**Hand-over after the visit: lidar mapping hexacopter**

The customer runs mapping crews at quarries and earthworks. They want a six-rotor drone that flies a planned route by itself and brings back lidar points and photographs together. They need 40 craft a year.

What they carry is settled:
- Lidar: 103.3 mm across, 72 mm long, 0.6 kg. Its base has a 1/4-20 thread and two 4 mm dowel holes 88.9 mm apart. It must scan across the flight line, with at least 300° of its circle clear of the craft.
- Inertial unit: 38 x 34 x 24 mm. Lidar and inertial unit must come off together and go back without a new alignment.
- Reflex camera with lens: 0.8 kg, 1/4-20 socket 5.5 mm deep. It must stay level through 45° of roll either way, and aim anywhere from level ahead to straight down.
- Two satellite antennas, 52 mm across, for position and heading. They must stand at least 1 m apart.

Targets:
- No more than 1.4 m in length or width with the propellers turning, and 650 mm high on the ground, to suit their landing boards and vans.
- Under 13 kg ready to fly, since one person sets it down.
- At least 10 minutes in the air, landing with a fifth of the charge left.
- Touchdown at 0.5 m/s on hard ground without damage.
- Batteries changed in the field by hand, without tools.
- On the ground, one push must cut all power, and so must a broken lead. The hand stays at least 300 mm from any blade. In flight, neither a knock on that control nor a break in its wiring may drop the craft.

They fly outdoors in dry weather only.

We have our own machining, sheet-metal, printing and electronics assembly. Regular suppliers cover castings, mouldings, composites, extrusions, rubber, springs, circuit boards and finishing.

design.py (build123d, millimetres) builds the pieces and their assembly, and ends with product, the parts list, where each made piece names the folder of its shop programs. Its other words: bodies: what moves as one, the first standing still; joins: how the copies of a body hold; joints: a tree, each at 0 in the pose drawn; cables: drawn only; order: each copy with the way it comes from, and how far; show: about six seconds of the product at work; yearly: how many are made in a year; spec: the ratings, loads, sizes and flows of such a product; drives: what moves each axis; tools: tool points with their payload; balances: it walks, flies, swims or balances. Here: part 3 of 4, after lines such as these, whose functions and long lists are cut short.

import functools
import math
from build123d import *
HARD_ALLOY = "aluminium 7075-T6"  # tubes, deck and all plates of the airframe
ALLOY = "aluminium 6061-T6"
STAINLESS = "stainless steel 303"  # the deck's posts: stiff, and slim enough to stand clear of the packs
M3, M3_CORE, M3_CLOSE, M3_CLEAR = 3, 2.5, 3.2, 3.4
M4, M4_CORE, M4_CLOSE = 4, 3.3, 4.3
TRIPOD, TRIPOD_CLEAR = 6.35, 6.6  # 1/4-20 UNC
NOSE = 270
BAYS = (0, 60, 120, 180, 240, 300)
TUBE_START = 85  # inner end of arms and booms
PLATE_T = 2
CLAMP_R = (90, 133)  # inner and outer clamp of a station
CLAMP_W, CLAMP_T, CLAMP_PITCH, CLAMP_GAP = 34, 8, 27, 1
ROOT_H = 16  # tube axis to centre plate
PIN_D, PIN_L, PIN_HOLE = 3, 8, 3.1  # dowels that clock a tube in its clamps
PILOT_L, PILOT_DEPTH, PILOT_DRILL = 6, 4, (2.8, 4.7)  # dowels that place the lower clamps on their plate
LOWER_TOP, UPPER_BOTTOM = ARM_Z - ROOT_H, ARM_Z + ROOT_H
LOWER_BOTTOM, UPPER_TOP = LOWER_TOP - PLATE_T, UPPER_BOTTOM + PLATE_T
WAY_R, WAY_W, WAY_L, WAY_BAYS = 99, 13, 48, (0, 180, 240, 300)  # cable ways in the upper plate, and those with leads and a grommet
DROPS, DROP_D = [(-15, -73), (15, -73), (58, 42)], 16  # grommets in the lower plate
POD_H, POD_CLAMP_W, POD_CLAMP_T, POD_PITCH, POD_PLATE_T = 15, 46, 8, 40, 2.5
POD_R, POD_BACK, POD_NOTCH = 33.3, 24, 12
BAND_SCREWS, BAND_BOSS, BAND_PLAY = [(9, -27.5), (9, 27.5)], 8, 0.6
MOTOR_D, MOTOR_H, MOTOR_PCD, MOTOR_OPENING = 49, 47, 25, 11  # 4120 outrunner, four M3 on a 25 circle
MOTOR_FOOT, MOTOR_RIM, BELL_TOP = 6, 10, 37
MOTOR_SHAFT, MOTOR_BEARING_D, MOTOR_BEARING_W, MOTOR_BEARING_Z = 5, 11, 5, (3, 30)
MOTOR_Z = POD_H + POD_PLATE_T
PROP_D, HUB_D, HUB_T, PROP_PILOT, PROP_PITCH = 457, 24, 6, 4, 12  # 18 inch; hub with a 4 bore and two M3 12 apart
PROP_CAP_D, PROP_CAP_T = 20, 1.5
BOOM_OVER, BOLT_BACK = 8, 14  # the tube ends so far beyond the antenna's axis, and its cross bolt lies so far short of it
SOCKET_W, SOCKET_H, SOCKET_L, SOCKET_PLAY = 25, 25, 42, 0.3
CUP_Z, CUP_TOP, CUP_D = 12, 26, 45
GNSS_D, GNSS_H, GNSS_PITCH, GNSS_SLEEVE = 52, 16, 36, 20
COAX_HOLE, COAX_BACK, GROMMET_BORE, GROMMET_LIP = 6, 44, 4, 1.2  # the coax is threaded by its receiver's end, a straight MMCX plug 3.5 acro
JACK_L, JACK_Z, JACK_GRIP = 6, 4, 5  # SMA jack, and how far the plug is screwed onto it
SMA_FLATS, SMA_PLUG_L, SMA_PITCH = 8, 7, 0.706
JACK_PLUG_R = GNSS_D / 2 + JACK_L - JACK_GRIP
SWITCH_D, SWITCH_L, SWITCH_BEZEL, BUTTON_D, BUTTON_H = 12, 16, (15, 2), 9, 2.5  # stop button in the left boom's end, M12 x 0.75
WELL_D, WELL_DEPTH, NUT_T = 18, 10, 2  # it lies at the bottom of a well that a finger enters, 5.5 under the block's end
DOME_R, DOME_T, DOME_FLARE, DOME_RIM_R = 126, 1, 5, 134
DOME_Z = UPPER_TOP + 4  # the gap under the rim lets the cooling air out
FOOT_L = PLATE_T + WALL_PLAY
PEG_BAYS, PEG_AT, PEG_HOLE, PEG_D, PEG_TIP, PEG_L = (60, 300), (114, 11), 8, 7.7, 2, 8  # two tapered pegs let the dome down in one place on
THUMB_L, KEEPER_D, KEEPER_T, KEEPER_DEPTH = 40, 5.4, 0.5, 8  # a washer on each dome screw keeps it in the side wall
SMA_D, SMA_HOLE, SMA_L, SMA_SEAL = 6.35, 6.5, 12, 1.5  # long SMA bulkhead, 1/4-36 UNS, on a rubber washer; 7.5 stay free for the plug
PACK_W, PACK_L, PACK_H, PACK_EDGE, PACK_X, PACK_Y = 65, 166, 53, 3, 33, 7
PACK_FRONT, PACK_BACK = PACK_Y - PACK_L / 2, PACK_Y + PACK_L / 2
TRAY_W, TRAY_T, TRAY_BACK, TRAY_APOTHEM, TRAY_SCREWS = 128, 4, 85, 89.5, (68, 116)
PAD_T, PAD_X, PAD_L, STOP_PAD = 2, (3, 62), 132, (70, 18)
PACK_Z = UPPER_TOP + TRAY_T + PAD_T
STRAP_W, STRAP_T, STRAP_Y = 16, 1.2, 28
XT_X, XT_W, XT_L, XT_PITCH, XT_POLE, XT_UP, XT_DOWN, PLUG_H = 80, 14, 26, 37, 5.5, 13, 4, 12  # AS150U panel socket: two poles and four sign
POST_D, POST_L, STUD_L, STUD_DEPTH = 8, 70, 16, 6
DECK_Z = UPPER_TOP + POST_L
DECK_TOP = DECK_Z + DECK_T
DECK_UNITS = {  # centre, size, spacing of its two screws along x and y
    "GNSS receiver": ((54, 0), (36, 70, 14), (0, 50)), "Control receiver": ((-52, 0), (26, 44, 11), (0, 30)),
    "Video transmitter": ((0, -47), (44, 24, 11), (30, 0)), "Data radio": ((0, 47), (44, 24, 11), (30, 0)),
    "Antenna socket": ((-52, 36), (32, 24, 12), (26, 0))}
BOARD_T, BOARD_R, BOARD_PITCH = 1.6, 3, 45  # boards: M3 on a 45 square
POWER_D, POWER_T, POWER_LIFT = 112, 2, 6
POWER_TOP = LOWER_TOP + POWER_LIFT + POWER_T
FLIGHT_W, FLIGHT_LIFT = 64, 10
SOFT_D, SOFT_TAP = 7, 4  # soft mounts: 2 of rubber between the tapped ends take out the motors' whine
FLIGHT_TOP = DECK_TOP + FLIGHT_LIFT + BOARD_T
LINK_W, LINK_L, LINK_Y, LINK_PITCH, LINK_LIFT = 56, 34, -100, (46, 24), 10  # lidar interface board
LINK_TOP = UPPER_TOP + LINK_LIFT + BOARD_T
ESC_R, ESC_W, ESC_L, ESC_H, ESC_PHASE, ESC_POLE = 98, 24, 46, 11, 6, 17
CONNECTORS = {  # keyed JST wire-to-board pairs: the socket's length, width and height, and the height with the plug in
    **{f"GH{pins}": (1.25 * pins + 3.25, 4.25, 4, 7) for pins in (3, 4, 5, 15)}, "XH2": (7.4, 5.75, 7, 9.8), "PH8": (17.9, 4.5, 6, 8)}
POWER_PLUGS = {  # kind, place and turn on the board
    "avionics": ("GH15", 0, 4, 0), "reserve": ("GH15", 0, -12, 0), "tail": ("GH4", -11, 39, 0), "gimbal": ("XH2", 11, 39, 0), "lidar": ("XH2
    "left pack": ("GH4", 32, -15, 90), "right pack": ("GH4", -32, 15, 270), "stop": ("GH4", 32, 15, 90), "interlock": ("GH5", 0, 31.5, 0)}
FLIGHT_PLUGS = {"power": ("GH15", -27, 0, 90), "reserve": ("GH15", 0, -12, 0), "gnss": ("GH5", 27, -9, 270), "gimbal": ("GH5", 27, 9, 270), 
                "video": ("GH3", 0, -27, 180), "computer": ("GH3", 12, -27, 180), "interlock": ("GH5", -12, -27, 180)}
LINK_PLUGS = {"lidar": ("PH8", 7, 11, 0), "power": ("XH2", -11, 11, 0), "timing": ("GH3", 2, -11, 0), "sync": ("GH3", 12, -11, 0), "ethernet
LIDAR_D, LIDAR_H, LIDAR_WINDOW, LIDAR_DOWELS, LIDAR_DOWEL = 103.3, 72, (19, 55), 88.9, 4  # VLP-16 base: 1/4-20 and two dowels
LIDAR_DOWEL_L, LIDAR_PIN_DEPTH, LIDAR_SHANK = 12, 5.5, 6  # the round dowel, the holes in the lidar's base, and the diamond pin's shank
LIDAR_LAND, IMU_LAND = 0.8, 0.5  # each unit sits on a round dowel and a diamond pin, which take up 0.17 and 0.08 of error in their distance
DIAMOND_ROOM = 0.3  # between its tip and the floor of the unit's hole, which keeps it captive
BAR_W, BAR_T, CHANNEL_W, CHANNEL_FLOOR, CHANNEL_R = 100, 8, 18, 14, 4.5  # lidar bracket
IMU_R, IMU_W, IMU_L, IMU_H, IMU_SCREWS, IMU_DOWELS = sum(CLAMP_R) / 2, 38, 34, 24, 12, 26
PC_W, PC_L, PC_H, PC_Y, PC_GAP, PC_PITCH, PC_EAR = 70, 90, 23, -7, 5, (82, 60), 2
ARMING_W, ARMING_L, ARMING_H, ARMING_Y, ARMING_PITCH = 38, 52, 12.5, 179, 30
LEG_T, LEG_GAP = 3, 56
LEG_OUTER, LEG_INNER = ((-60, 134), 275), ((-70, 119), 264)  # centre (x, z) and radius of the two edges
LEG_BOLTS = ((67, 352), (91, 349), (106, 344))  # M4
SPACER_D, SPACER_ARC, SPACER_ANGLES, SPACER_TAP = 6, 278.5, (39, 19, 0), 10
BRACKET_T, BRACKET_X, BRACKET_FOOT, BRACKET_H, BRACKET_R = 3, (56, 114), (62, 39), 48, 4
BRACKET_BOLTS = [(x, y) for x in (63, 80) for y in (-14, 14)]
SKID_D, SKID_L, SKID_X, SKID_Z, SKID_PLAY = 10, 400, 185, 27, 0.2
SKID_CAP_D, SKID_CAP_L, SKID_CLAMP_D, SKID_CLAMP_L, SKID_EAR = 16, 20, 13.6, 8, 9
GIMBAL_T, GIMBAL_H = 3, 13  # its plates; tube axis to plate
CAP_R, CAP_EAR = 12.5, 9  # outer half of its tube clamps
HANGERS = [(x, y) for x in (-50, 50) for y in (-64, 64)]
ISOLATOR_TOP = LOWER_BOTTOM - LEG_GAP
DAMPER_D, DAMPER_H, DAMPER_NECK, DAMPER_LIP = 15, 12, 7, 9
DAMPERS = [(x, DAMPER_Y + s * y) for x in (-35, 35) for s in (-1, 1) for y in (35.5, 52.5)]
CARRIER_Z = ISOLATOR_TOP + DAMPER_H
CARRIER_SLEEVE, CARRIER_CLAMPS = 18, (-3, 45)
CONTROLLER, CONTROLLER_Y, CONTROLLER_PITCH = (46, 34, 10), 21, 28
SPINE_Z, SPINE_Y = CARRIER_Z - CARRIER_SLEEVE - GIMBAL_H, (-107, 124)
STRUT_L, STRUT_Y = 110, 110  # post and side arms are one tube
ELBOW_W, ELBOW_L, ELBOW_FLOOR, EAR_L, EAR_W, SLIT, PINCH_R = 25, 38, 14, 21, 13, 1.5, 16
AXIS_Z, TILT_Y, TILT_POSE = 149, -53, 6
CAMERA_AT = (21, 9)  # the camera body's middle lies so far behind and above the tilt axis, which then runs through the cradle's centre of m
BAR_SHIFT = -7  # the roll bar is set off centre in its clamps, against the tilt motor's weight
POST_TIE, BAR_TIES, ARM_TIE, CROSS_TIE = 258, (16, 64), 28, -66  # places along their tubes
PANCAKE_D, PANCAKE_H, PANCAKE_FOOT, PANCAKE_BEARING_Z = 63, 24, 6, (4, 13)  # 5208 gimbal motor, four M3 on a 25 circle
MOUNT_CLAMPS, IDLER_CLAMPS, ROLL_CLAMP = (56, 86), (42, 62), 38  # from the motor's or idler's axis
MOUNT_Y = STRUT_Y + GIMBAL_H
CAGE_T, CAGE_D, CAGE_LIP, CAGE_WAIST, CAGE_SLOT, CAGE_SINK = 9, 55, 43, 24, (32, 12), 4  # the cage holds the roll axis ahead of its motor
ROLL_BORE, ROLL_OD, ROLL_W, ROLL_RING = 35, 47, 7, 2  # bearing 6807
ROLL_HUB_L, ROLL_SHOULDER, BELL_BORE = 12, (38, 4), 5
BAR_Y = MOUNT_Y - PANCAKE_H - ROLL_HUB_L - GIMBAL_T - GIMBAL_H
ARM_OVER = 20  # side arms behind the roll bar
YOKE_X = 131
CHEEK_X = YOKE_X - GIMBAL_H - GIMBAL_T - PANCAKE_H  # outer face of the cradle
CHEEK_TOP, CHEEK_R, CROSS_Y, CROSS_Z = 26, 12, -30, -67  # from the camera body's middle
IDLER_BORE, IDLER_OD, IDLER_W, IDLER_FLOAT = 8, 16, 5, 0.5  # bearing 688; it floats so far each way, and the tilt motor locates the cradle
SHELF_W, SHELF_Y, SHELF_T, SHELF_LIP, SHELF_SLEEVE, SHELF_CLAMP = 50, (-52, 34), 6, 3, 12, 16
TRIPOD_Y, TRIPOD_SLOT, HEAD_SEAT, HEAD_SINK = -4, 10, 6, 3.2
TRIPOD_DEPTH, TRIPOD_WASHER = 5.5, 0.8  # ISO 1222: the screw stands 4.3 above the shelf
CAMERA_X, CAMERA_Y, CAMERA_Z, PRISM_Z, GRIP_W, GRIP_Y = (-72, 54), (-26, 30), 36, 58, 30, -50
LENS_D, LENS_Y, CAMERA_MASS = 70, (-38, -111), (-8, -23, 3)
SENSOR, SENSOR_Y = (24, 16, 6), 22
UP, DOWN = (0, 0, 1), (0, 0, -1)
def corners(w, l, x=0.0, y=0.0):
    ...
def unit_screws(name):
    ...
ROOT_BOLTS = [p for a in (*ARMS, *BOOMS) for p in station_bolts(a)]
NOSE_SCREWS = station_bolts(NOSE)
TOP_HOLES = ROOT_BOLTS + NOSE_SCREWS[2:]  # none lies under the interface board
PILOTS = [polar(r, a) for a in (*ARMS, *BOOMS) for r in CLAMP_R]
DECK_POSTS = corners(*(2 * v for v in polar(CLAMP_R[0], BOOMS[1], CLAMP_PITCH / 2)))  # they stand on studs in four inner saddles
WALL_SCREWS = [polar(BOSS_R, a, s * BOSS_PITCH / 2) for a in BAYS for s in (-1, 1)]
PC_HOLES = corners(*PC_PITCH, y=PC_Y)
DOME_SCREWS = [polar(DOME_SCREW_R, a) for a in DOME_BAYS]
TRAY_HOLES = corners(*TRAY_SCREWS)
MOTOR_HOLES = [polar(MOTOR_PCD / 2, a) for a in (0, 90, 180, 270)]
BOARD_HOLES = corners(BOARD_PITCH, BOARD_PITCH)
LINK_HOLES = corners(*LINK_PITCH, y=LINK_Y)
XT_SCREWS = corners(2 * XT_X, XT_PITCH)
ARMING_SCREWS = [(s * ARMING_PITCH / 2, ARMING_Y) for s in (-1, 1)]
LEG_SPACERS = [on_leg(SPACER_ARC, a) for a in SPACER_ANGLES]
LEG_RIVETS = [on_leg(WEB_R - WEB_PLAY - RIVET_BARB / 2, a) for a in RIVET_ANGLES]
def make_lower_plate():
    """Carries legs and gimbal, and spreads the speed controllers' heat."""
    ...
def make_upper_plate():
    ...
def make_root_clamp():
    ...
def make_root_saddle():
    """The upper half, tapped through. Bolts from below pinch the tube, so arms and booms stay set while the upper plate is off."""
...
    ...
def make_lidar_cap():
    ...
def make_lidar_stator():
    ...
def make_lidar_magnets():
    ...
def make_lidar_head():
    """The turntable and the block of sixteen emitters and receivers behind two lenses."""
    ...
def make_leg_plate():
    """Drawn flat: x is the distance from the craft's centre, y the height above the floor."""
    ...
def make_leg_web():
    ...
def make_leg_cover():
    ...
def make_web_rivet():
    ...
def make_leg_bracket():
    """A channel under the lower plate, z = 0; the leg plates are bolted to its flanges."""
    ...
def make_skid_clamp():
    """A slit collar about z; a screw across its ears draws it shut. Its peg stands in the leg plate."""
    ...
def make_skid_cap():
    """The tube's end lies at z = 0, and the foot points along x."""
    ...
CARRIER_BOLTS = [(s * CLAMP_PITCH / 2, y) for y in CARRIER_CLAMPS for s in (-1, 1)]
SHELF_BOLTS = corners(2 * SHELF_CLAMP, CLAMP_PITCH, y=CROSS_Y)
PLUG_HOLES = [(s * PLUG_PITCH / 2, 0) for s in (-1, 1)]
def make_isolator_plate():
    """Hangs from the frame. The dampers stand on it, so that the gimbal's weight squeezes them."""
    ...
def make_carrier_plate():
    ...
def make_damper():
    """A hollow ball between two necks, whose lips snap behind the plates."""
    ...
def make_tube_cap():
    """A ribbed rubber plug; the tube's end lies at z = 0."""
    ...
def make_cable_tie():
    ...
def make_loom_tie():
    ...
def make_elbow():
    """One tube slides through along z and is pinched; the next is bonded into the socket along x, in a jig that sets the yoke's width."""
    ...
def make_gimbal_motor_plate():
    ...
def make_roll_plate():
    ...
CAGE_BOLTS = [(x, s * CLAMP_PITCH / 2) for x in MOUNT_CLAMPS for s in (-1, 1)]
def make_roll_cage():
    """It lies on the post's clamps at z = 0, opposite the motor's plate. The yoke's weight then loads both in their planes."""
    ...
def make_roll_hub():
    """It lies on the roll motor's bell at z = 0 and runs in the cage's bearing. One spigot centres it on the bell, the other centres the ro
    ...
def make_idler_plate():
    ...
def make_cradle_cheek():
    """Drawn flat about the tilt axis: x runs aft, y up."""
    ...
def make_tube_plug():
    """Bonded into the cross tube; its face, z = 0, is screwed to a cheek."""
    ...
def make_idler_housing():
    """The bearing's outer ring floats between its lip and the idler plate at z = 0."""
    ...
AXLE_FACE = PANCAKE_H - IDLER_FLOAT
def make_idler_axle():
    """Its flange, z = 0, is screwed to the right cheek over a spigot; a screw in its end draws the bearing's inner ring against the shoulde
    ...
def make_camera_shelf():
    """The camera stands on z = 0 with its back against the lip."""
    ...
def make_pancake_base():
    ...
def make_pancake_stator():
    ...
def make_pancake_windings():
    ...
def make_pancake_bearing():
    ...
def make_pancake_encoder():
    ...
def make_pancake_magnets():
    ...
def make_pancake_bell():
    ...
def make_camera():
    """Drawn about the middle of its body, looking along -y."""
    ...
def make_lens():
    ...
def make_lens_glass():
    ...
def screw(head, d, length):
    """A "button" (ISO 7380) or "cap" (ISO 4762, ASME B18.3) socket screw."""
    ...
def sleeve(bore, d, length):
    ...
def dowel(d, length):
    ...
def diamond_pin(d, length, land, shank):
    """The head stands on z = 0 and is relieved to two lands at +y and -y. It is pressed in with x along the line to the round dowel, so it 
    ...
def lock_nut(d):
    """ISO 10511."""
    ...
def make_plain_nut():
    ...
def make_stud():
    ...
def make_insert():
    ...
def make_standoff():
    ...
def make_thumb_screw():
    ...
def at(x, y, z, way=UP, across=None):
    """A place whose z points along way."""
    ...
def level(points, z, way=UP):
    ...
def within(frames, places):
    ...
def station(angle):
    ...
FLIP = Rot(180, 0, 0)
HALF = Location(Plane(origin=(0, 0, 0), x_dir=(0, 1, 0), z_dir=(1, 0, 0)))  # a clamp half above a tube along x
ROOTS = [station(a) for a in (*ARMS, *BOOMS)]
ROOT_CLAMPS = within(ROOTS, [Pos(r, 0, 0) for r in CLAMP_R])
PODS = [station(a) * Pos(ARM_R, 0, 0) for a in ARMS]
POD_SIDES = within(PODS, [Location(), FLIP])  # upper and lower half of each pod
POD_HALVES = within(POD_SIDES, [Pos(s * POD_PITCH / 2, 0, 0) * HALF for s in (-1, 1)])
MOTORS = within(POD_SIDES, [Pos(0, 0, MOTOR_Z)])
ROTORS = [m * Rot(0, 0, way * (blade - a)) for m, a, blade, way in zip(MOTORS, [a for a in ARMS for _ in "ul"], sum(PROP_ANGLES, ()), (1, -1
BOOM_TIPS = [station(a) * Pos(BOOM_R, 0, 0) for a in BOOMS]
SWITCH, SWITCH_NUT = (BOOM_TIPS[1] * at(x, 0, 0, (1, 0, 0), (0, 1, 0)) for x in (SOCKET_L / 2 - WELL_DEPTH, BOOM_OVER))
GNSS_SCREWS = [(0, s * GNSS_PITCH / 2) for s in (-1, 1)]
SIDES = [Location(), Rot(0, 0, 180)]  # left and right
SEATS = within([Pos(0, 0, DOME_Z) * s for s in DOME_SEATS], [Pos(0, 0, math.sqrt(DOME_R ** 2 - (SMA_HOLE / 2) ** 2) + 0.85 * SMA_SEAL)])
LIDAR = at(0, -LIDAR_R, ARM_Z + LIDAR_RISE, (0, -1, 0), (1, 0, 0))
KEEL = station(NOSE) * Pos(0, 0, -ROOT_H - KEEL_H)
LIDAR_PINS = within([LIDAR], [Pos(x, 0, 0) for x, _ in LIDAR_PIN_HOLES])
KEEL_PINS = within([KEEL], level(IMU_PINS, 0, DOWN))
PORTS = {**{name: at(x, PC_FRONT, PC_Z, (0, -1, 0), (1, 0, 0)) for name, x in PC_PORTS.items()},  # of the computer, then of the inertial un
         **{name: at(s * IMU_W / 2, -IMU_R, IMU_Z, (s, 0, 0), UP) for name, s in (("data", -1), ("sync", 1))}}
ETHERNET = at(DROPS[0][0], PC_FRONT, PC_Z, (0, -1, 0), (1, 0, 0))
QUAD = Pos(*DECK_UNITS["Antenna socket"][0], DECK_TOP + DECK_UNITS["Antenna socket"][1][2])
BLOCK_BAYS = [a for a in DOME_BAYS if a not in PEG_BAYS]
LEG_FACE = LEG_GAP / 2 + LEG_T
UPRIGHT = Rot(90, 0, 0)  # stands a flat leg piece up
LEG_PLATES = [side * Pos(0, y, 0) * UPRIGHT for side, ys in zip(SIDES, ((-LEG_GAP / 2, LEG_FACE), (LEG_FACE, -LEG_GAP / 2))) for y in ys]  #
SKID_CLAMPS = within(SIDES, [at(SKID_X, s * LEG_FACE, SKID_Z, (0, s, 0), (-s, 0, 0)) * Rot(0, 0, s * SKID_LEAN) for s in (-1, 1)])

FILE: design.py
BOARDS = {"Power board": (POWER_PLUGS, Pos(0, 0, POWER_TOP)), "Flight board": (FLIGHT_PLUGS, Pos(0, 0, FLIGHT_TOP)), "Interface board": (LINK_PLUGS, Pos(0, LINK_Y, LINK_TOP))}
SOCKETS = {kind: [(board, top * Pos(x, y, 0) * Rot(0, 0, turn)) for board, (plugs, top) in BOARDS.items() for k, x, y, turn in plugs.values() if k == kind] for kind in CONNECTORS}
TOP_SCREWS = [p for p in TOP_HOLES if min(math.dist(p, q) for q in DECK_POSTS) > 1]
MOUTHS = within(ROOTS, [at(TUBE_START, 0, 0, (-1, 0, 0))]) + within(PODS, [at(POD_BACK, 0, 0, (1, 0, 0))])

# Plates of the gimbal: z = 0 is the face on the tube clamps, and x runs along the tube.
POST_MOUNT = at(0, MOUNT_Y, AXIS_Z, (0, 1, 0), UP)
CAGE = at(0, STRUT_Y - GIMBAL_H, AXIS_Z, (0, -1, 0), UP)
ROLL_MOUNT = at(0, BAR_Y + GIMBAL_H, AXIS_Z, (0, 1, 0), (1, 0, 0))
YOKE = Pos(BAR_SHIFT, 0, 0)
TILT_MOUNT = YOKE * at(YOKE_X - GIMBAL_H, TILT_Y, AXIS_Z, (-1, 0, 0), (0, 1, 0))
IDLER_MOUNT = YOKE * at(GIMBAL_H - YOKE_X, TILT_Y, AXIS_Z, (1, 0, 0), (0, 1, 0))
CRADLE = YOKE * Pos(0, TILT_Y, AXIS_Z) * Rot(TILT_POSE, 0, 0)
CAMERA = CRADLE * Pos(0, *CAMERA_AT)
PANCAKES = [POST_MOUNT * FLIP, TILT_MOUNT * Pos(0, 0, GIMBAL_T)]
BELLS = [PANCAKES[0], CRADLE * at(CHEEK_X + PANCAKE_H, 0, 0, (-1, 0, 0), (0, 1, 0))]
CHEEKS = [CRADLE * at(x, 0, 0, (1, 0, 0), (0, 1, 0)) for x in (CHEEK_X - GIMBAL_T, -CHEEK_X)]
HUB = BELLS[0] * Pos(0, 0, PANCAKE_H)
AXLE = CRADLE * at(-CHEEK_X, 0, 0, (-1, 0, 0), (0, 1, 0))
PLUGS = [CAMERA * at(s * (CHEEK_X - GIMBAL_T), CROSS_Y, CROSS_Z, (-s, 0, 0), (0, 1, 0)) for s in (1, -1)]
GIMBAL_CLAMPS = [  # on the tube's axis, z toward the plate: spine, roll bar, left arm, right arm, cross tube, post
    *[at(0, y, SPINE_Z, UP, (0, 1, 0)) for y in CARRIER_CLAMPS],
    *[m * Pos(x, 0, -GIMBAL_H) for m, xs in ((ROLL_MOUNT, (-ROLL_CLAMP, ROLL_CLAMP)), (TILT_MOUNT, MOUNT_CLAMPS), (IDLER_MOUNT, IDLER_CLAMPS)) for x in xs],
    *[CAMERA * Pos(s * SHELF_CLAMP, CROSS_Y, CROSS_Z) for s in (-1, 1)],
    *[POST_MOUNT * Pos(x, 0, -GIMBAL_H) for x in MOUNT_CLAMPS]]
CAPS, POST_CLAMPS = GIMBAL_CLAMPS[:-2], GIMBAL_CLAMPS[-2:]
ELBOWS = [at(0, STRUT_Y, SPINE_Z, (0, 1, 0), DOWN), *[YOKE * at(s * YOKE_X, BAR_Y, AXIS_Z, (0, s, 0), (-s, 0, 0)) for s in (1, -1)]]
ARM_END = BAR_Y + ARM_OVER
TUBE_ENDS = [at(x, y, z, (0, s, 0)) for x, z, ends in ((0, SPINE_Z, SPINE_Y), *[(BAR_SHIFT + side * YOKE_X, AXIS_Z, (ARM_END - STRUT_L, ARM_END)) for side in (1, -1)])
             for s, y in zip((-1, 1), ends)]
PAIR = [(0, s * CLAMP_PITCH / 2) for s in (-1, 1)]
LOOM = at(0, STRUT_Y, POST_TIE, DOWN, (0, -1, 0))  # ties: z runs with the lead, x points at it
TIES = [*[at(s * x, BAR_Y, AXIS_Z, (s, 0, 0), (0, -1, 0)) for s in (1, -1) for x in BAR_TIES], YOKE * at(-YOKE_X, ARM_TIE, AXIS_Z, (0, -1, 0), DOWN),
        CAMERA * at(CROSS_TIE, CROSS_Y, CROSS_Z, (1, 0, 0), (0, 1, 0))]


if __name__ == "__main__":
    pod_clamp, gimbal_clamp, tapped_clamp = make_pod_clamp(), make_gimbal_clamp(), make_tapped_clamp()
    leg_plate, pod_band, spacer, nut, strut, cloverleaf = make_leg_plate(), make_pod_band(), make_spacer(), lock_nut(M3), make_gimbal_strut(), make_cloverleaf_antenna()

    def each(piece, places):
        return [place * piece for place in places]

    def seats(kind):
        return [place for _, place in SOCKETS[kind]]

    assembly = Compound(children=[
        Pos(0, 0, LOWER_BOTTOM) * make_lower_plate(),  # Lower plate-1
        Pos(0, 0, UPPER_BOTTOM) * make_upper_plate(),  # Upper plate-1
        *each(make_plate_grommet(), level(DROPS, LOWER_BOTTOM)),  # Plate grommet
        *each(make_way_grommet(), [Rot(0, 0, a) * Pos(WAY_R, 0, UPPER_BOTTOM) for a in WAY_BAYS]),  # Way grommet
        *each(make_root_clamp(), within(ROOT_CLAMPS, [FLIP * HALF])),  # Root clamp
        *each(dowel(PIN_D, PILOT_L), level(PILOTS, LOWER_TOP + PILOT_DEPTH, DOWN)),  # Pilot dowel
        *each(make_root_saddle(), within(ROOT_CLAMPS, [HALF])),  # Root saddle
        *each(dowel(PIN_D, PIN_L), within(ROOTS, [Pos(CLAMP_R[0], 0, ROOT_H - PIN_L)])),  # Root dowel
        *each(screw("cap", 3, 25), level(ROOT_BOLTS, LOWER_BOTTOM, DOWN)),  # Root bolt
        *each(screw("cap", 3, 8), level(TOP_SCREWS, UPPER_TOP)),  # Top screw
        *each(make_stud(), level(DECK_POSTS, UPPER_BOTTOM - STUD_DEPTH + STUD_L)),  # Post stud
        *each(make_side_wall(), [station(a) for a in BAYS]),  # Side wall
        *each(make_insert(), level(WALL_SCREWS, LOWER_TOP, DOWN)),  # Wall insert
        *each(screw("button", 3, 6), level(WALL_SCREWS, LOWER_BOTTOM, DOWN)),  # Wall screw
        *each(make_tube_bush(), MOUTHS),  # Tube bush
        *each(make_arm_tube(), within(ROOTS[:3], [Pos(TUBE_START, 0, 0)])),  # Arm tube
        *each(pod_clamp, [half for k, half in enumerate(POD_HALVES) if k % 4]),  # Pod clamp
        *each(make_pod_saddle(), POD_HALVES[::4]),  # Pod saddle
        *each(dowel(PIN_D, PIN_L), within(PODS, [Pos(-POD_PITCH / 2, 0, POD_H - PIN_L)])),  # Pod dowel
        *each(make_motor_plate(), within(POD_SIDES, [Pos(0, 0, POD_H)])),  # Motor plate
        *each(screw("cap", 3, 40), within(PODS, level(corners(POD_PITCH, POD_PITCH), MOTOR_Z))),  # Pod bolt
        *each(nut, within(PODS, level(corners(POD_PITCH, POD_PITCH), -MOTOR_Z, DOWN))),  # Pod nut
        *each(pod_band, PODS[:2]),  # Front pod band
        PODS[2] * pod_band,  # Rear pod band-1
        *each(make_insert(), within(PODS, level(BAND_SCREWS, POD_H))),  # Band insert
        *each(screw("button", 3, 8), within(PODS, level(BAND_SCREWS, MOTOR_Z))),  # Band screw
        *each(make_motor_base(), MOTORS),  # Motor base
        *each(make_motor_stator(), MOTORS),  # Motor stator
        *each(make_motor_windings(), MOTORS),  # Motor windings
        *each(make_motor_bearing(), within(MOTORS, [Pos(0, 0, z) for z in MOTOR_BEARING_Z])),  # Motor bearing
        *each(make_motor_bell(), ROTORS),  # Motor bell
        *each(make_motor_magnets(), ROTORS),  # Motor magnets
        *each(make_motor_hub(), ROTORS),  # Motor hub
        *each(screw("button", 3, 8), within(MOTORS, level(MOTOR_HOLES, -POD_PLATE_T, DOWN))),  # Motor screw

        *each(make_upper_propeller(), within(ROTORS[::2], [Pos(0, 0, MOTOR_H + HUB_T / 2)])),  # Upper propeller
        *each(make_lower_propeller(), within(ROTORS[1::2], [Pos(0, 0, MOTOR_H + HUB_T / 2) * FLIP])),  # Lower propeller
        *each(make_propeller_cap(), within(ROTORS, [Pos(0, 0, MOTOR_H + HUB_T)])),  # Propeller cap
        *each(screw("button", 3, 12), within(ROTORS, [Pos(s * PROP_PITCH / 2, 0, MOTOR_H + HUB_T + PROP_CAP_T) for s in (-1, 1)])),  # Propeller screw
        *each(make_boom_tube(), within(ROOTS[3:], [Pos(TUBE_START, 0, 0)])),  # Boom tube
        *each(make_grommet(), within(BOOM_TIPS, [Pos(-COAX_BACK, 0, 0)])),  # Grommet
        BOOM_TIPS[0] * make_antenna_block(),  # Antenna block-1
        BOOM_TIPS[1] * make_switch_block(),  # Switch block-1
        SWITCH * make_arming_switch(),  # Arming switch-1
        SWITCH * make_arming_button(),  # Arming button-1
        SWITCH_NUT * panel_nut(14, SWITCH_D),  # Switch nut-1
        SWITCH_NUT * Pos(0, 0, -NUT_T) * make_lead_guide(),  # Lead guide-1
        *each(screw("button", 3, 30), within(BOOM_TIPS, [at(-BOLT_BACK, SOCKET_W / 2, 0, (0, 1, 0))])),  # Boom bolt
        *each(nut, within(BOOM_TIPS, [at(-BOLT_BACK, -SOCKET_W / 2, 0, (0, -1, 0))])),  # Boom nut
        *each(make_gnss_antenna(), within(BOOM_TIPS, [Pos(0, 0, CUP_TOP)])),  # GNSS antenna
        *each(make_gnss_plug(), within(BOOM_TIPS, [at(-JACK_PLUG_R, 0, CUP_TOP + JACK_Z, (-1, 0, 0), (0, 1, 0))])),  # GNSS plug
        *each(sleeve(M3_CLOSE, SPACER_D, GNSS_SLEEVE), within(BOOM_TIPS, level(GNSS_SCREWS, CUP_Z, DOWN))),  # Antenna sleeve
        *each(screw("cap", 3, 40), within(BOOM_TIPS, level(GNSS_SCREWS, CUP_Z - GNSS_SLEEVE, DOWN))),  # Antenna screw
        station(NOSE) * make_lidar_bracket(),  # Lidar bracket-1
        LIDAR_PINS[0] * Pos(0, 0, -BAR_T) * dowel(LIDAR_DOWEL, LIDAR_DOWEL_L),  # Lidar dowel-1
        LIDAR_PINS[1] * diamond_pin(LIDAR_DOWEL, LIDAR_PIN_DEPTH - DIAMOND_ROOM, LIDAR_LAND, LIDAR_SHANK),  # Lidar diamond pin-1
        LIDAR * at(0, 0, -BAR_T, DOWN) * screw("cap", TRIPOD, 14.3),  # Lidar screw-1
        LIDAR * make_lidar_base(),  # Lidar base-1
        LIDAR * make_lidar_window(),  # Lidar window-1
        LIDAR * make_lidar_cap(),  # Lidar cap-1
        LIDAR * make_lidar_stator(),  # Lidar stator-1
        LIDAR * make_lidar_magnets(),  # Lidar magnets-1
        LIDAR * make_lidar_head(),  # Lidar head-1
        *each(screw("button", 3, 10), level(NOSE_SCREWS, LOWER_BOTTOM, DOWN)),  # Nose screw
        KEEL * make_inertial_unit(),  # Inertial unit-1
        KEEL_PINS[0] * Pos(0, 0, -PILOT_DEPTH) * dowel(PIN_D, PILOT_L),  # Inertial dowel-1
        KEEL_PINS[1] * diamond_pin(PIN_D, PILOT_DEPTH - DIAMOND_ROOM, IMU_LAND, PILOT_DEPTH),  # Inertial diamond pin-1
        *each(screw("cap", 3, 30), within([KEEL], level(IMU_HOLES, -IMU_H, DOWN))),  # Inertial screw
        Pos(0, 0, LOWER_BOTTOM) * make_computer(),  # Computer-1
        *each(make_port_plug(), PORTS.values()),  # Port plug
        ETHERNET * make_ethernet_plug(),  # Ethernet plug-1
        *each(sleeve(M3, SPACER_D, LINK_LIFT), level(PC_HOLES, LOWER_BOTTOM, DOWN)),  # Computer standoff
        *each(screw("button", 3, 6), level(PC_HOLES, LOWER_TOP) + level(PC_HOLES, LOWER_BOTTOM - LINK_LIFT - PC_EAR, DOWN)),  # Computer screw
        *each(make_standoff(), level(BOARD_HOLES, LOWER_TOP)),  # Power standoff
        *each(make_plain_nut(), level(BOARD_HOLES, LOWER_BOTTOM, DOWN)),  # Power nut
        Pos(0, 0, POWER_TOP - POWER_T) * make_power_board(),  # Power board-1
        *each(screw("button", 3, 6), level(BOARD_HOLES, POWER_TOP)),  # Power screw
        *each(make_speed_controller(), [Rot(0, 0, a) * Pos(ESC_R, 0, LOWER_TOP) for a in BAYS]),  # Speed controller
        *each(make_battery_socket(), within(SIDES, [Pos(XT_X, 0, UPPER_BOTTOM)])),  # Battery socket
        *each(screw("button", 3, 6), level(XT_SCREWS, UPPER_TOP)),  # Socket screw
        Pos(0, 0, UPPER_TOP) * make_battery_tray(),  # Battery tray-1
        *each(make_insert(), level(TRAY_HOLES, UPPER_TOP, DOWN)),  # Tray insert
        *each(screw("button", 3, 6), level(TRAY_HOLES, UPPER_BOTTOM, DOWN)),  # Tray screw
        *each(make_battery_pad(), within(SIDES, [Pos(0, 0, UPPER_TOP + TRAY_T)])),  # Battery pad
        at(0, PACK_FRONT, PACK_Z + 1 + STOP_PAD[1] / 2, (0, -1, 0), (1, 0, 0)) * make_stop_pad(),  # Stop pad-1
        *each(make_battery(), [Pos(s * PACK_X, PACK_Y, PACK_Z) for s in (1, -1)]),  # Battery
        *each(make_battery_plug(), within(SIDES, [Pos(XT_X, 0, UPPER_TOP + XT_UP)])),  # Battery plug
        *each(make_battery_strap(), [Pos(0, s * STRAP_Y, UPPER_BOTTOM) for s in (-1, 1)]),  # Battery strap
        *each(sleeve(M3, SPACER_D, LINK_LIFT), level(LINK_HOLES, UPPER_TOP)),  # Interface standoff
        Pos(0, LINK_Y, LINK_TOP - BOARD_T) * make_interface_board(),  # Interface board-1
        *each(screw("button", 3, 6), level(LINK_HOLES, UPPER_BOTTOM, DOWN) + level(LINK_HOLES, LINK_TOP)),  # Interface screw
        Pos(0, ARMING_Y, UPPER_TOP) * make_arming_unit(),  # Arming unit-1
        *each(screw("button", 3, 8), level(ARMING_SCREWS, UPPER_BOTTOM, DOWN)),  # Arming screw
        *each(make_deck_post(), level(DECK_POSTS, UPPER_TOP)),  # Deck post
        Pos(0, 0, DECK_Z) * make_deck(),  # Deck-1
        *each(screw("button", 3, 8), level(DECK_POSTS, DECK_TOP)),  # Deck screw
        Pos(*DECK_UNITS["GNSS receiver"][0], DECK_TOP) * make_deck_unit("GNSS receiver"),  # GNSS receiver-1
        Pos(*DECK_UNITS["Control receiver"][0], DECK_TOP) * make_deck_unit("Control receiver"),  # Control receiver-1
        Pos(*DECK_UNITS["Video transmitter"][0], DECK_TOP) * make_deck_unit("Video transmitter"),  # Video transmitter-1
        Pos(*DECK_UNITS["Data radio"][0], DECK_TOP) * make_deck_unit("Data radio"),  # Data radio-1
        Pos(*DECK_UNITS["Antenna socket"][0], DECK_TOP) * make_antenna_socket(),  # Antenna socket-1
        QUAD * make_antenna_plug(),  # Antenna plug-1
        *each(screw("button", 3, 8), level([p for name in DECK_UNITS for p in unit_screws(name)], DECK_Z, DOWN)),  # Unit screw
        *each(make_soft_mount(), level(BOARD_HOLES, DECK_TOP)),  # Soft mount
        Pos(0, 0, FLIGHT_TOP - BOARD_T) * make_flight_board(),  # Flight board-1
        *each(screw("button", 3, 6), level(BOARD_HOLES, DECK_Z, DOWN)),  # Soft mount screw
        *each(screw("button", 3, 5), level(BOARD_HOLES, FLIGHT_TOP)),  # Flight screw
        *each(make_socket("GH3"), seats("GH3")),  # GH3 socket
        *each(make_plug("GH3"), seats("GH3")),  # GH3 plug
        *each(make_socket("GH4"), seats("GH4")),  # GH4 socket
        *each(make_plug("GH4"), seats("GH4")),  # GH4 plug
        *each(make_socket("GH5"), seats("GH5")),  # GH5 socket
        *each(make_plug("GH5"), seats("GH5")),  # GH5 plug
        *each(make_socket("GH15"), seats("GH15")),  # GH15 socket
        *each(make_plug("GH15"), seats("GH15")),  # GH15 plug
        *each(make_socket("XH2"), seats("XH2")),  # XH2 socket
        *each(make_plug("XH2"), seats("XH2")),  # XH2 plug
        *each(make_socket("PH8"), seats("PH8")),  # PH8 socket
        *each(make_plug("PH8"), seats("PH8")),  # PH8 plug
        Pos(0, 0, DOME_Z) * make_dome(),  # Dome-1
        *each(make_dome_block(), [Pos(0, 0, UPPER_TOP) * Rot(0, 0, a) for a in BLOCK_BAYS]),  # Dome block
        *each(make_peg_block(), [Pos(0, 0, UPPER_TOP) * Rot(0, 0, a) for a in PEG_BAYS]),  # Peg block
        *each(make_insert(), level(DOME_SCREWS, UPPER_TOP - FOOT_L, DOWN)),  # Dome insert
        *each(make_thumb_screw(), level(DOME_SCREWS, LOWER_BOTTOM, DOWN)),  # Dome screw
        *each(sleeve(M3, KEEPER_D, KEEPER_T), level(DOME_SCREWS, LOWER_TOP + KEEPER_DEPTH, DOWN)),  # Retaining washer
        *each(sleeve(SMA_HOLE, 9, SMA_SEAL), within(SEATS, [Pos(0, 0, -SMA_SEAL)])),  # Antenna washer
        *each(make_whip_antenna(), SEATS[:2]),  # Whip antenna
        *each(make_antenna_foot(), SEATS[2:]),  # Antenna foot
        SEATS[2] * cloverleaf,  # Video antenna-1
        SEATS[3] * cloverleaf,  # Data antenna-1
        *each(make_antenna_ball(), within(SEATS[2:], [BALL])),  # Antenna ball
        *each(panel_nut(SMA_FLATS, SMA_D), within(SEATS, [Pos(0, 0, -0.85 * SMA_SEAL - DOME_T - 0.05)])),  # Antenna nut
        *each(make_leg_bracket(), within(SIDES, [Pos(0, 0, LOWER_BOTTOM)])),  # Leg bracket
        *each(screw("button", 3, 10), within(SIDES, level(BRACKET_BOLTS, LOWER_TOP))),  # Bracket bolt
        *each(nut, within(SIDES, level(BRACKET_BOLTS, LOWER_BOTTOM - BRACKET_T, DOWN))),  # Bracket nut
        *each(leg_plate, LEG_PLATES[::2]),  # Front leg plate
        *each(leg_plate, LEG_PLATES[1::2]),  # Rear leg plate
        *each(screw("cap", 4, 12), within(SIDES, [at(x, s * LEG_FACE, z, (0, s, 0)) for s in (-1, 1) for x, z in LEG_BOLTS])),  # Leg bolt
        *each(lock_nut(M4), within(SIDES, [at(x, s * (LEG_GAP / 2 - BRACKET_T), z, (0, -s, 0)) for s in (-1, 1) for x, z in LEG_BOLTS])),  # Leg nut
        *each(make_leg_web(), within(SIDES, [UPRIGHT * Pos(*LEG_INNER[0], 0)])),  # Leg web
        *each(make_leg_cover(), within(SIDES, [UPRIGHT * Pos(*LEG_INNER[0], 0)])),  # Leg cover
        *each(spacer, within(SIDES, [at(x, -LEG_GAP / 2, z, (0, 1, 0)) for x, z in LEG_SPACERS])),  # Leg spacer
        *each(screw("button", 3, 10), within(SIDES, [at(x, s * LEG_FACE, z, (0, s, 0)) for s in (-1, 1) for x, z in LEG_SPACERS])),  # Leg screw
        *each(make_web_rivet(), within(SIDES, [at(x, s * LEG_FACE, z, (0, s, 0)) for s in (-1, 1) for x, z in LEG_RIVETS])),  # Web rivet
        *each(make_skid(), within(SIDES, [Pos(SKID_X, -SKID_L / 2, SKID_Z) * Rot(0, 0, 90)])),  # Skid
        *each(make_skid_clamp(), SKID_CLAMPS),  # Skid clamp
        *each(screw("cap", 3, 14), within(SKID_CLAMPS, [at(SKID_EAR / 2, SKID_EAR, SKID_CLAMP_L / 2, (1, 0, 0), (0, 1, 0))])),  # Skid bolt
        *each(nut, within(SKID_CLAMPS, [at(-SKID_EAR / 2, SKID_EAR, SKID_CLAMP_L / 2, (-1, 0, 0), (0, 0, 1))])),  # Skid nut
        *each(make_skid_cap(), within(SIDES, [at(SKID_X, s * SKID_L / 2, SKID_Z, (0, s, 0), DOWN) for s in (-1, 1)])),  # Skid cap
        *each(spacer, level(HANGERS, ISOLATOR_TOP)),  # Hanger
        *each(screw("button", 3, 10), level(HANGERS, LOWER_TOP) + level(HANGERS, ISOLATOR_TOP - PLATE_T, DOWN)),  # Hanger screw
        Pos(0, 0, ISOLATOR_TOP - PLATE_T) * make_isolator_plate(),  # Isolator plate-1
        *each(make_damper(), level(DAMPERS, ISOLATOR_TOP + DAMPER_H / 2)),  # Damper
        Pos(0, 0, CARRIER_Z) * make_carrier_plate(),  # Carrier plate-1
        Pos(0, CONTROLLER_Y, CARRIER_Z + PLATE_T) * make_gimbal_controller(),  # Gimbal controller-1
        *each(screw("button", 3, 8), level([(x, CONTROLLER_Y) for x, _ in CONTROLLER_HOLES], CARRIER_Z, DOWN)),  # Controller screw
        *each(sleeve(M3_CLOSE, SPACER_D, CARRIER_SLEEVE), level(CARRIER_BOLTS, CARRIER_Z, DOWN)),  # Carrier sleeve
        *each(screw("cap", 3, 25), level(CARRIER_BOLTS, CARRIER_Z + PLATE_T)),  # Carrier bolt
        *each(tapped_clamp, within(GIMBAL_CLAMPS, [HALF])),  # Tapped clamp
        *each(gimbal_clamp, within(CAPS, [FLIP * HALF])),  # Gimbal clamp
        *each(screw("cap", 3, 14), within(CAPS, level(PAIR, -CAP_EAR, DOWN))),  # Pinch screw
        *each(screw("button", 3, 8), within(CAPS[2:8] + POST_CLAMPS, level(PAIR, GIMBAL_H + GIMBAL_T))),  # Mount screw
        *each(make_cage_clamp(), within(POST_CLAMPS, [FLIP * HALF])),  # Cage clamp
        CAGE * make_roll_cage(),  # Roll cage-1
        *each(screw("cap", 3, 25), within([CAGE], level(CAGE_BOLTS, CAGE_T - CAGE_SINK))),  # Cage bolt
        CAGE * Pos(0, 0, CAGE_T - ROLL_W) * sleeve(ROLL_OD - 2 * ROLL_RING, ROLL_OD, ROLL_W),  # Roll outer ring-1
        CAGE * Pos(0, 0, CAGE_T - ROLL_W) * sleeve(ROLL_BORE, ROLL_OD - 2 * ROLL_RING - 0.4, ROLL_W),  # Roll inner ring-1
        HUB * make_roll_hub(),  # Roll hub-1
        *each(screw("button", 3, 20), within([HUB], level(MOTOR_HOLES, ROLL_HUB_L + GIMBAL_T))),  # Hub screw
        Pos(0, SPINE_Y[0], SPINE_Z) * Rot(0, 0, 90) * make_gimbal_spine(),  # Gimbal spine-1
        *each(strut, [ELBOWS[0] * Pos(ELBOW_FLOOR, 0, 0), *[YOKE * Pos(s * YOKE_X, ARM_END, AXIS_Z) * Rot(0, 0, -90) for s in (1, -1)]]),  # Gimbal strut
        YOKE * Pos(-ROLL_BAR_L / 2, BAR_Y, AXIS_Z) * make_roll_bar(),  # Roll bar-1
        LOOM * make_loom_tie(),  # Loom tie-1
        *each(make_cable_tie(), TIES),  # Cable tie
        *each(make_tube_cap(), TUBE_ENDS),  # Tube cap
        *each(make_elbow(), ELBOWS),  # Elbow
        *each(screw("cap", 3, 12), within(ELBOWS, [at(-PINCH_R, EAR_W / 2, 0, (0, 1, 0))])),  # Elbow screw
        *each(make_gimbal_motor_plate(), [POST_MOUNT, TILT_MOUNT]),  # Gimbal motor plate
        ROLL_MOUNT * make_roll_plate(),  # Roll plate-1
        IDLER_MOUNT * make_idler_plate(),  # Idler plate-1
        *each(make_pancake_base(), PANCAKES),  # Gimbal motor base
        *each(make_pancake_stator(), PANCAKES),  # Gimbal motor stator
        *each(make_pancake_windings(), PANCAKES),  # Gimbal motor windings
        *each(make_pancake_encoder(), PANCAKES),  # Gimbal motor encoder
        *each(make_pancake_bearing(), within(PANCAKES, [Pos(0, 0, z) for z in PANCAKE_BEARING_Z])),  # Gimbal motor bearing
        *each(make_pancake_bell(), BELLS),  # Gimbal motor bell
        *each(make_pancake_magnets(), BELLS),  # Gimbal motor magnets
        *each(screw("button", 3, 8), within(PANCAKES, level(MOTOR_HOLES, -GIMBAL_T, DOWN))),  # Stator screw
        *each(screw("button", 3, 8), within(BELLS[1:], level(MOTOR_HOLES, PANCAKE_H + GIMBAL_T))),  # Bell screw
        IDLER_MOUNT * Pos(0, 0, GIMBAL_T) * make_idler_housing(),  # Idler housing-1
        *each(screw("button", 3, 10), within([IDLER_MOUNT], level(MOTOR_HOLES, 0, DOWN))),  # Housing screw
        IDLER_MOUNT * Pos(0, 0, GIMBAL_T + IDLER_FLOAT) * sleeve(11, IDLER_OD, IDLER_W),  # Idler outer ring-1
        IDLER_MOUNT * Pos(0, 0, GIMBAL_T + IDLER_FLOAT) * sleeve(IDLER_BORE, 10.6, IDLER_W),  # Idler inner ring-1
        AXLE * make_idler_axle(),  # Idler axle-1
        *each(screw("button", 3, 8), within([AXLE], level(MOTOR_HOLES, -GIMBAL_T, DOWN))),  # Axle screw
        AXLE * Pos(0, 0, AXLE_FACE) * sleeve(4.3, 9, 0.8),  # Axle washer-1
        AXLE * Pos(0, 0, AXLE_FACE + 0.8) * screw("button", 4, 8),  # Axle end screw-1
        *each(make_cradle_cheek(), CHEEKS),  # Cradle cheek
        *each(make_tube_plug(), PLUGS),  # Tube plug
        *each(screw("button", 3, 10), within(PLUGS, level(PLUG_HOLES, -GIMBAL_T, DOWN))),  # Plug screw
        CAMERA * Pos(-CROSS_L / 2, CROSS_Y, CROSS_Z) * make_cross_tube(),  # Cross tube-1
        *each(sleeve(M3_CLOSE, SPACER_D, SHELF_SLEEVE), within([CAMERA], level(SHELF_BOLTS, CROSS_Z + GIMBAL_H))),  # Shelf sleeve
        CAMERA * Pos(0, 0, -CAMERA_Z) * make_camera_shelf(),  # Camera shelf-1
        *each(screw("cap", 3, 20), within([CAMERA], level(SHELF_BOLTS, -CAMERA_Z - HEAD_SINK))),  # Shelf bolt
        CAMERA * at(0, SENSOR_Y, -CAMERA_Z - SHELF_T, DOWN, (1, 0, 0)) * make_camera_sensor(),  # Camera sensor-1
        CAMERA * make_camera(),  # Camera-1
        CAMERA * at(0, LENS_Y[0], 0, (0, -1, 0)) * make_lens(),  # Lens-1
        CAMERA * at(0, LENS_Y[0], 0, (0, -1, 0)) * make_lens_glass(),  # Lens glass-1
        CAMERA * at(0, TRIPOD_Y, -CAMERA_Z - SHELF_T, DOWN) * sleeve(TRIPOD_CLEAR, 13, TRIPOD_WASHER),  # Camera washer-1
        CAMERA * at(0, TRIPOD_Y, -CAMERA_Z - SHELF_T - TRIPOD_WASHER, DOWN) * screw("cap", TRIPOD, 11.1),  # Camera screw-1
    ])


# ======== The product

def some(name, *numbers):
    return [f"{name}-{n}" for n in numbers]


def run(name, count, group=0):
    """The copies of one group, where each group has so many."""
    return some(name, *range(group * count + 1, (group + 1) * count + 1))


def made(material, finish, folder=None, **more):
    return {"folder": folder, "material": material, "finish": finish, **more}


def bought(name, finish, material, grams, **more):
    return {"bought": name, "finish": finish, "material": material, "grams": grams, **more}


def tapped(points, z0, z1, d=M3, pitch=0.5, male=False):
    return [{"male": male, "d": d, "pitch": pitch, "from": [x, y, z0], "to": [x, y, z1]} for x, y in points]


BLACK, BLUE, SILVER = "black anodised", "#3f93ee paint", "plain aluminium"
MOTOR = "brushless outrunner motor 4120, 400 KV, 22.2 V, 40 A peak"
PANCAKE = "brushless gimbal motor 5208 with magnetic encoder, 12 V, 0.3 N m"
PUCK = "lidar VLP-16 Puck LITE, 16 channels, 100 m, spun by its own brushless motor at 300 to 1200 rpm, 12 V 8 W, IP67"
CLOVER = "5.8 GHz cloverleaf antenna with clear radome, SMA bulkhead"
REFLEX = "digital reflex camera with 18-55 mm lens, 1/4-20 socket"
STOP = "latching push button, 12 mm, two gold-plated contacts that open when it is pressed in, IP67"
QUAD_PLUG = "four-way BMA coaxial {}, 18 GHz, 5,000 matings"
ROLL_BEARING = "ball bearing 6807-2Z C3, 35 x 47 x 7"
PACK_PLUG = "AS150U anti-spark {}, two poles and four signal pins, 70 A, 150 A for seconds"
CENTRE = [(0, 0)]
JACK_THREAD = {"male": True, "d": SMA_D, "pitch": SMA_PITCH, "from": [-GNSS_D / 2, 0, JACK_Z], "to": [-GNSS_D / 2 - JACK_L, 0, JACK_Z]}
SMA_THREAD = tapped(CENTRE, 0, -SMA_L, SMA_D, SMA_PITCH, male=True)

PIECES = {
    "Front leg plate": made(HARD_ALLOY, BLUE, "leg_plate"),
    "Rear leg plate": made(HARD_ALLOY, "#1c1c1e paint", "leg_plate"),
    **{name: made(HARD_ALLOY, BLACK) for name in (
        "Lower plate", "Upper plate", "Deck", "Motor plate", "Isolator plate", "Carrier plate", "Gimbal motor plate", "Roll plate", "Idler plate", "Cradle cheek",
        "Arm tube", "Boom tube", "Skid", "Gimbal spine", "Gimbal strut", "Roll bar", "Cross tube")},
    **{name: made(ALLOY, BLACK) for name in (
        "Root clamp", "Root saddle", "Pod clamp", "Pod saddle", "Gimbal clamp", "Tapped clamp", "Cage clamp", "Lidar bracket", "Elbow", "Camera shelf",
        "Roll cage", "Roll hub", "Idler housing", "Idler axle", "Tube plug")},
    "Leg spacer": made(ALLOY, SILVER, "spacer"),
    "Hanger": made(ALLOY, BLACK, "spacer"),
    "Deck post": made(STAINLESS, "stainless steel"),
    "Propeller cap": made(ALLOY, SILVER),
    "Leg bracket": made("aluminium 5052-H32", BLACK),
    "Leg web": made("ABS", "#cdf08c plastic", inside="black plastic"),
    "Leg cover": made("ABS", "black plastic"),
    "Dome": made("ASA", "#4f9cf6 paint"),
    **{name: made("PA12", "black plastic") for name in ("Side wall", "Antenna block", "Switch block", "Lead guide", "Dome block", "Peg block", "Battery tray", "Skid clamp", "Tube bush")},
    "Front pod band": made("PA12", "#3590d8 plastic", "pod_band"),
    "Rear pod band": made("PA12", "black plastic", "pod_band"),

    **{name: made("rubber", "black rubber") for name in ("Battery pad", "Stop pad")},
    **{name: made("FR4", "green") for name in ("Power board", "Flight board", "Interface board")},

    "Motor base": bought(MOTOR, SILVER, "aluminium", 30, threads=tapped(MOTOR_HOLES, 0, MOTOR_FOOT)),
    "Motor stator": bought(MOTOR, "steel", "laminated silicon steel", 92),
    "Motor windings": bought(MOTOR, "copper", "copper", 58),
    "Motor bearing": bought(MOTOR, "steel", "bearing steel", 2),
    "Motor bell": bought(MOTOR, "black paint", "steel", 46),
    "Motor magnets": bought(MOTOR, "nickel", "neodymium", 36),
    "Motor hub": bought(MOTOR, SILVER, "aluminium and steel", 24, threads=tapped([(s * PROP_PITCH / 2, 0) for s in (-1, 1)], MOTOR_H, MOTOR_H - 6.5)),
    "Upper propeller": bought("carbon propeller 18 x 6.1 inch, anticlockwise", "#707074 plastic", "carbon fibre", 32),
    "Lower propeller": bought("carbon propeller 18 x 6.1 inch, clockwise", "#707074 plastic", "carbon fibre", 32),
    "Gimbal motor base": bought(PANCAKE, BLACK, "aluminium", 28, threads=tapped(MOTOR_HOLES, 0, PANCAKE_FOOT - 0.2)),
    "Gimbal motor stator": bought(PANCAKE, "steel", "laminated silicon steel", 40),
    "Gimbal motor windings": bought(PANCAKE, "copper", "copper", 45),
    "Gimbal motor encoder": bought(PANCAKE, "green", "FR4", 1),
    "Gimbal motor bearing": bought(PANCAKE, "steel", "bearing steel", 4),
    "Gimbal motor bell": bought(PANCAKE, BLACK, "aluminium and steel", 55, threads=tapped(MOTOR_HOLES, PANCAKE_H, 18.4)),
    "Gimbal motor magnets": bought(PANCAKE, "nickel", "neodymium", 28),
    "Lidar base": bought(PUCK, "#c9cbcb paint", "aluminium", 222, threads=tapped(CENTRE, 0, 7, TRIPOD, 1.27)),
    "Lidar window": bought(PUCK, "#15171f plastic", "PC", 30),
    "Lidar cap": bought(PUCK, "#b9bdbc paint", "aluminium", 110),
    "Lidar stator": bought(PUCK, "copper", "laminated silicon steel", 13),
    "Lidar magnets": bought(PUCK, "nickel", "neodymium", 10),
    "Lidar head": bought(PUCK, "dark grey paint", "aluminium and glass", 205),
    "Inertial unit": bought("survey inertial unit with pulse and time input, 5 V 1 W", BLACK, "aluminium", 75),
    "Computer": bought("fanless computer with storage, 12 V 15 W", SILVER, "aluminium", 240),
    "Port plug": bought("keyed push-pull plug, size 00, four pins", "nickel", "brass", 2),
    "Ethernet plug": bought("RJ45 plug with an angled boot", "blue plastic", "PC", 4),
    "GNSS antenna": bought("dual-band GNSS antenna, SMA", "white plastic", "plastic", 70, threads=[*tapped(GNSS_SCREWS, 0, 7), JACK_THREAD]),
    "GNSS plug": bought("SMA plug for 2.5 mm coax", "brass", "brass", 2, threads=tapped(CENTRE, 0, JACK_GRIP, SMA_D, SMA_PITCH)),
    **{name: bought(sold, "dark grey paint", "aluminium", grams, threads=tapped(unit_holes(name), 0, 6.5)) for name, sold, grams in (
        ("GNSS receiver", "two-antenna RTK GNSS receiver, 5 V 2 W", 60), ("Control receiver", "2.4 GHz control receiver, 5 V 0.5 W", 16),
        ("Video transmitter", "5.8 GHz video transmitter, 5 V 2 W", 22), ("Data radio", "5.8 GHz data radio, 5 V 2 W", 22),
        ("Antenna socket", QUAD_PLUG.format("socket with floating contacts, in a housing with four pigtails"), 22))},
    "Antenna plug": bought(QUAD_PLUG.format("plug, keyed and latching"), "dark grey paint", "aluminium and stainless steel", 18),
    "Gimbal controller": bought("two-axis gimbal controller, 12 V 1.5 A an axis", "black plastic", "plastic", 25, threads=tapped(CONTROLLER_HOLES, 0, 6.5)),
    "Camera sensor": bought("gimbal inertial sensor with trigger port, 5 V", "black plastic", "plastic", 4),
    "Arming unit": bought("status lamp and three-axis compass on CAN, 5 V 0.5 W", "dark grey plastic", "plastic", 20, threads=tapped(ARMING_HOLES, 0, 6.5)),
    "Arming switch": bought(STOP, BLACK, "aluminium", 5, threads=tapped(CENTRE, 0, -SWITCH_L, SWITCH_D, 0.75, male=True)),
    "Arming button": bought(STOP, "red plastic", "plastic", 1),
    "Switch nut": bought("panel nut M12 x 0.75", "nickel", "brass", 1, threads=tapped(CENTRE, 0, -NUT_T, SWITCH_D, 0.75)),
    "Roll outer ring": bought(ROLL_BEARING, "steel", "bearing steel", 12),
    "Roll inner ring": bought(ROLL_BEARING, "steel", "bearing steel", 15),
    **{f"{kind} {half}": bought(f"JST {kind[:2]} {half}, {kind[2:]} pins", "white plastic", "PA6", round(l * w * h / 1500, 2))
       for kind, (l, w, h, _) in CONNECTORS.items() for half in ("socket", "plug")},
    "Speed controller": bought("brushless speed controller, 6 cells, 50 A", BLACK, "aluminium", 32),
    "Battery": bought("smart lithium polymer pack, 6 cells, 22.2 V 10 Ah 15 C, with protection board, balancer, thermistor, 150 A fuse, current and charge on CAN, "
                      "and an output switch that is on only while its enable input (3.3 V behind 10k) is held under 1.5 V", "dark blue plastic", "lithium polymer", 1290),
    "Battery plug": bought(PACK_PLUG.format("plug"), "black plastic", "PA6", 14),
    "Battery socket": bought(PACK_PLUG.format("panel socket"), "black plastic", "PA6", 14, threads=tapped([(0, s * XT_PITCH / 2) for s in (-1, 1)], 0, -4)),
    "Battery strap": bought("hook and loop strap 16 x 450", "black fabric", "fabric", 6, flexible=True),
    "Whip antenna": bought("2.4 GHz whip antenna, SMA bulkhead", "black plastic", "brass and plastic", 5, threads=SMA_THREAD),
    "Antenna foot": bought(CLOVER, "brass", "brass", 5, threads=SMA_THREAD),
    "Video antenna": bought(CLOVER, "black plastic", "copper and plastic", 4),
    "Data antenna": bought(CLOVER, "white plastic", "copper and plastic", 4),
    "Antenna ball": bought(CLOVER, "#eef0fa plastic", "PC", 4),
    "Antenna washer": bought("rubber sealing washer 6.5 x 9 x 1.5", "black rubber", "rubber", 0.06),
    "Antenna nut": bought("SMA panel nut 1/4-36", "brass", "brass", 0.4, threads=tapped(CENTRE, 0, -NUT_T, SMA_D, SMA_PITCH)),
    "Camera": bought(REFLEX, "#242426 plastic", "plastic", 530, threads=tapped([(0, TRIPOD_Y)], -CAMERA_Z, TRIPOD_DEPTH - CAMERA_Z, TRIPOD, 1.27)),
    "Lens": bought(REFLEX, "#242426 plastic", "plastic and glass", 190),
    "Lens glass": bought(REFLEX, "#55555c plastic", "glass", 10),
    "Damper": bought("gimbal damper ball 15 x 12, hard, 300 g", "#a8484a rubber", "silicone", 1.5),
    "Grommet": bought("rubber grommet 6 x 4 for a 1 mm wall", "black rubber", "rubber", 0.15),
    "Plate grommet": bought("rubber grommet 16 x 12 for a 2 mm plate", "black rubber", "rubber", 0.9),
    "Way grommet": bought("oval rubber grommet 48 x 13 for a 2 mm plate", "black rubber", "rubber", 2),
    "Retaining washer": bought("nylon retaining washer for M3, 5.4 x 0.5", "white plastic", "PA6", 0.01, threads=tapped(CENTRE, 0, KEEPER_T)),
    "Camera washer": bought("washer 1/4 x 13 x 0.8", "blackened steel", "steel", 0.6),
    "Web rivet": bought("nylon barbed push rivet, 8 long, for a 3.2 hole", "black plastic", "PA6", 0.1, flexible=True),
    "Tube cap": bought("ribbed rubber plug for an 18 mm bore", "black rubber", "rubber", 2),
    **dict.fromkeys(("Cable tie", "Loom tie"), bought("black UV-stable cable tie, 2.5 wide, 100 long", "black plastic", "PA6", 0.3, flexible=True)),
    "Skid cap": bought("rubber skid foot for tube 10, sole 27 under the tube's axis", "dark grey rubber", "rubber", 6),
    "Soft mount": bought("damping standoff M3 x 10, female-female, 60 Shore A", "black rubber", "brass in rubber", 1,
                         threads=tapped(CENTRE, 0, SOFT_TAP) + tapped(CENTRE, FLIGHT_LIFT, FLIGHT_LIFT - SOFT_TAP)),
    **dict.fromkeys(("Interface standoff", "Computer standoff"),
                    bought("aluminium round spacer M3 x 10, threaded, outside 6", SILVER, "aluminium", 0.6, threads=tapped(CENTRE, 0, LINK_LIFT))),
    "Antenna sleeve": bought("aluminium round spacer M3 x 20, plain, outside 6", SILVER, "aluminium", 1.1),
    "Carrier sleeve": bought("aluminium round spacer M3 x 18, plain, outside 6", BLACK, "aluminium", 1),
    "Shelf sleeve": bought("aluminium round spacer M3 x 12, plain, outside 6", BLACK, "aluminium", 0.6),
    "Power standoff": bought("male-female hexagon standoff M3 x 6 + 6, 5.5 across flats, brass", "brass", "brass", 1.4,
                             threads=tapped(CENTRE, -0.75, -6, male=True) + tapped(CENTRE, POWER_LIFT, 1.5)),
    "Dome screw": bought("knurled thumb screw M3 x 40, with collar", "blackened steel", "steel", 5, threads=tapped(CENTRE, 0, -THUMB_L, male=True)),
    "Lidar screw": bought("socket cap screw 1/4-20 UNC x 9/16", "stainless steel", "stainless steel", 6, threads=tapped(CENTRE, 0, -14.3, TRIPOD, 1.27, male=True)),
    "Lidar diamond pin": bought("diamond locating pin, head 4 g6 x 5.2, shank 3 m6 x 6", "stainless steel", "stainless steel", 0.6),
    "Inertial diamond pin": bought("diamond locating pin, head 3 g6 x 3.7, shank 3 m6 x 4", "stainless steel", "stainless steel", 0.3),
    "Camera screw": bought("socket cap screw 1/4-20 UNC x 7/16", "blackened steel", "steel", 5, threads=tapped(CENTRE, 0, -11.1, TRIPOD, 1.27, male=True)),
    **{name: {"bought": size, "finish": finish} for finish, sizes in (
        ("stainless steel", {
            "ISO4762 M3x25": ("Root bolt",), "ROD M3x16": ("Post stud",), "ISO7380 M3x30": ("Boom bolt",), "ISO7380 M3x12": ("Propeller screw",),
            "ISO7380 M3x10": ("Bracket bolt", "Hanger screw", "Nose screw"), "ISO7380 M3x8": ("Motor screw", "Band screw", "Arming screw", "Deck screw", "Unit screw"),
            "ISO7380 M3x6": ("Power screw", "Socket screw", "Interface screw", "Wall screw", "Tray screw", "Computer screw", "Soft mount screw"),
            "ISO7380 M3x5": ("Flight screw",), "ISO4762 M3x40": ("Pod bolt", "Antenna screw"), "ISO4762 M3x8": ("Top screw",), "ISO4762 M3x30": ("Inertial screw",),
            "ISO10511 M3": ("Pod nut", "Boom nut", "Bracket nut"), "ISO10511 M4": ("Leg nut",), "ISO4032 M3": ("Power nut",), "ISO2338 3x8": ("Root dowel", "Pod dowel"),
            "ISO2338 3x6": ("Pilot dowel", "Inertial dowel"), "ISO2338 4x12": ("Lidar dowel",), "ISO7089 M4": ("Axle washer",),
            "BEARING 688": ("Idler outer ring", "Idler inner ring")}),
        ("blackened steel", {
            "ISO7380 M3x10": ("Leg screw", "Housing screw", "Plug screw"), "ISO7380 M3x20": ("Hub screw",),
            "ISO7380 M3x8": ("Controller screw", "Mount screw", "Stator screw", "Bell screw", "Axle screw"), "ISO7380 M4x8": ("Axle end screw",),
            "ISO4762 M3x25": ("Carrier bolt", "Cage bolt"), "ISO4762 M3x20": ("Shelf bolt",), "ISO4762 M3x14": ("Skid bolt", "Pinch screw"), "ISO4762 M3x12": ("Elbow screw",),
            "ISO4762 M4x12": ("Leg bolt",), "ISO10511 M3": ("Skid nut",)}),
        ("brass", {"INSERT M3x4": ("Dome insert", "Wall insert", "Band insert", "Tray insert")})) for size, names in sizes.items() for name in names},
}
for title, entry in PIECES.items():
    if "folder" in entry:
        entry["folder"] = entry["folder"] or title.lower().replace(" ", "_")

ROTOR_NAMES = [f"{pod} {side} rotor" for pod in ("front right", "front left", "rear") for side in ("upper", "lower")]
ROTOR_PARTS = [[*[f"{name}-{k + 1}" for name in ("Motor hub", "Motor bell", "Motor magnets", "Propeller cap")],
                f"{('Upper', 'Lower')[k % 2]} propeller-{k // 2 + 1}", *run("Propeller screw", 2, k)] for k in range(6)]
BODIES = {
    "frame": ["Lower plate-1"],
    **dict(zip(ROTOR_NAMES, ROTOR_PARTS)),
    "lidar head": ["Lidar head-1", "Lidar magnets-1"],
    "yoke": ["Gimbal motor bell-1", "Gimbal motor magnets-1", "Roll hub-1", "Roll inner ring-1", "Roll plate-1", *run("Hub screw", 4), "Roll bar-1",
             *some("Elbow", 2, 3), *some("Elbow screw", 2, 3),
             *some("Gimbal strut", 2, 3), *some("Gimbal clamp", *range(3, 9)), *some("Tapped clamp", *range(3, 9)), *some("Pinch screw", *range(5, 17)),
             *run("Mount screw", 12), *some("Tube cap", 3, 4, 5, 6), *run("Cable tie", 5), "Gimbal motor plate-2",
             *[f"Gimbal motor {part}-2" for part in ("base", "stator", "windings", "encoder")], *run("Gimbal motor bearing", 2, 1), *run("Stator screw", 4, 1),
             "Idler plate-1", "Idler housing-1", "Idler outer ring-1", *run("Housing screw", 4)],
    "cradle": ["Gimbal motor bell-2", "Gimbal motor magnets-2", *run("Bell screw", 4), *run("Cradle cheek", 2), *run("Tube plug", 2), *run("Plug screw", 4), "Cross tube-1",
               *some("Gimbal clamp", 9, 10), *some("Tapped clamp", 9, 10), *run("Pinch screw", 4, 4), *run("Shelf sleeve", 4), *run("Shelf bolt", 4), "Camera shelf-1",
               "Camera sensor-1", "Camera-1", "Lens-1", "Lens glass-1", "Camera screw-1", "Camera washer-1", "Idler axle-1", *run("Axle screw", 4),
               "Idler inner ring-1", "Axle washer-1", "Axle end screw-1", "Cable tie-6"],
}

GIMBAL_TUBES = ["Gimbal spine-1", "Roll bar-1", "Gimbal strut-2", "Gimbal strut-3", "Cross tube-1"]
CAPPED = ["Gimbal spine-1", "Gimbal strut-2", "Gimbal strut-3"]
BANDS = [*run("Front pod band", 2), "Rear pod band-1"]
LOCATORS = {unit: [f"{unit} dowel-1", f"{unit} diamond pin-1"] for unit in ("Lidar", "Inertial")}
BLOCKS = ["Peg block-1", "Dome block-1", "Dome block-2", "Peg block-2"]  # in the order of DOME_BAYS


def on_board(name, half):
    """The sockets of a board, or the plugs in them."""
    return [f"{kind} {half}-{k + 1}" for kind, seats in SOCKETS.items() for k, (board, _) in enumerate(seats) if board == name]
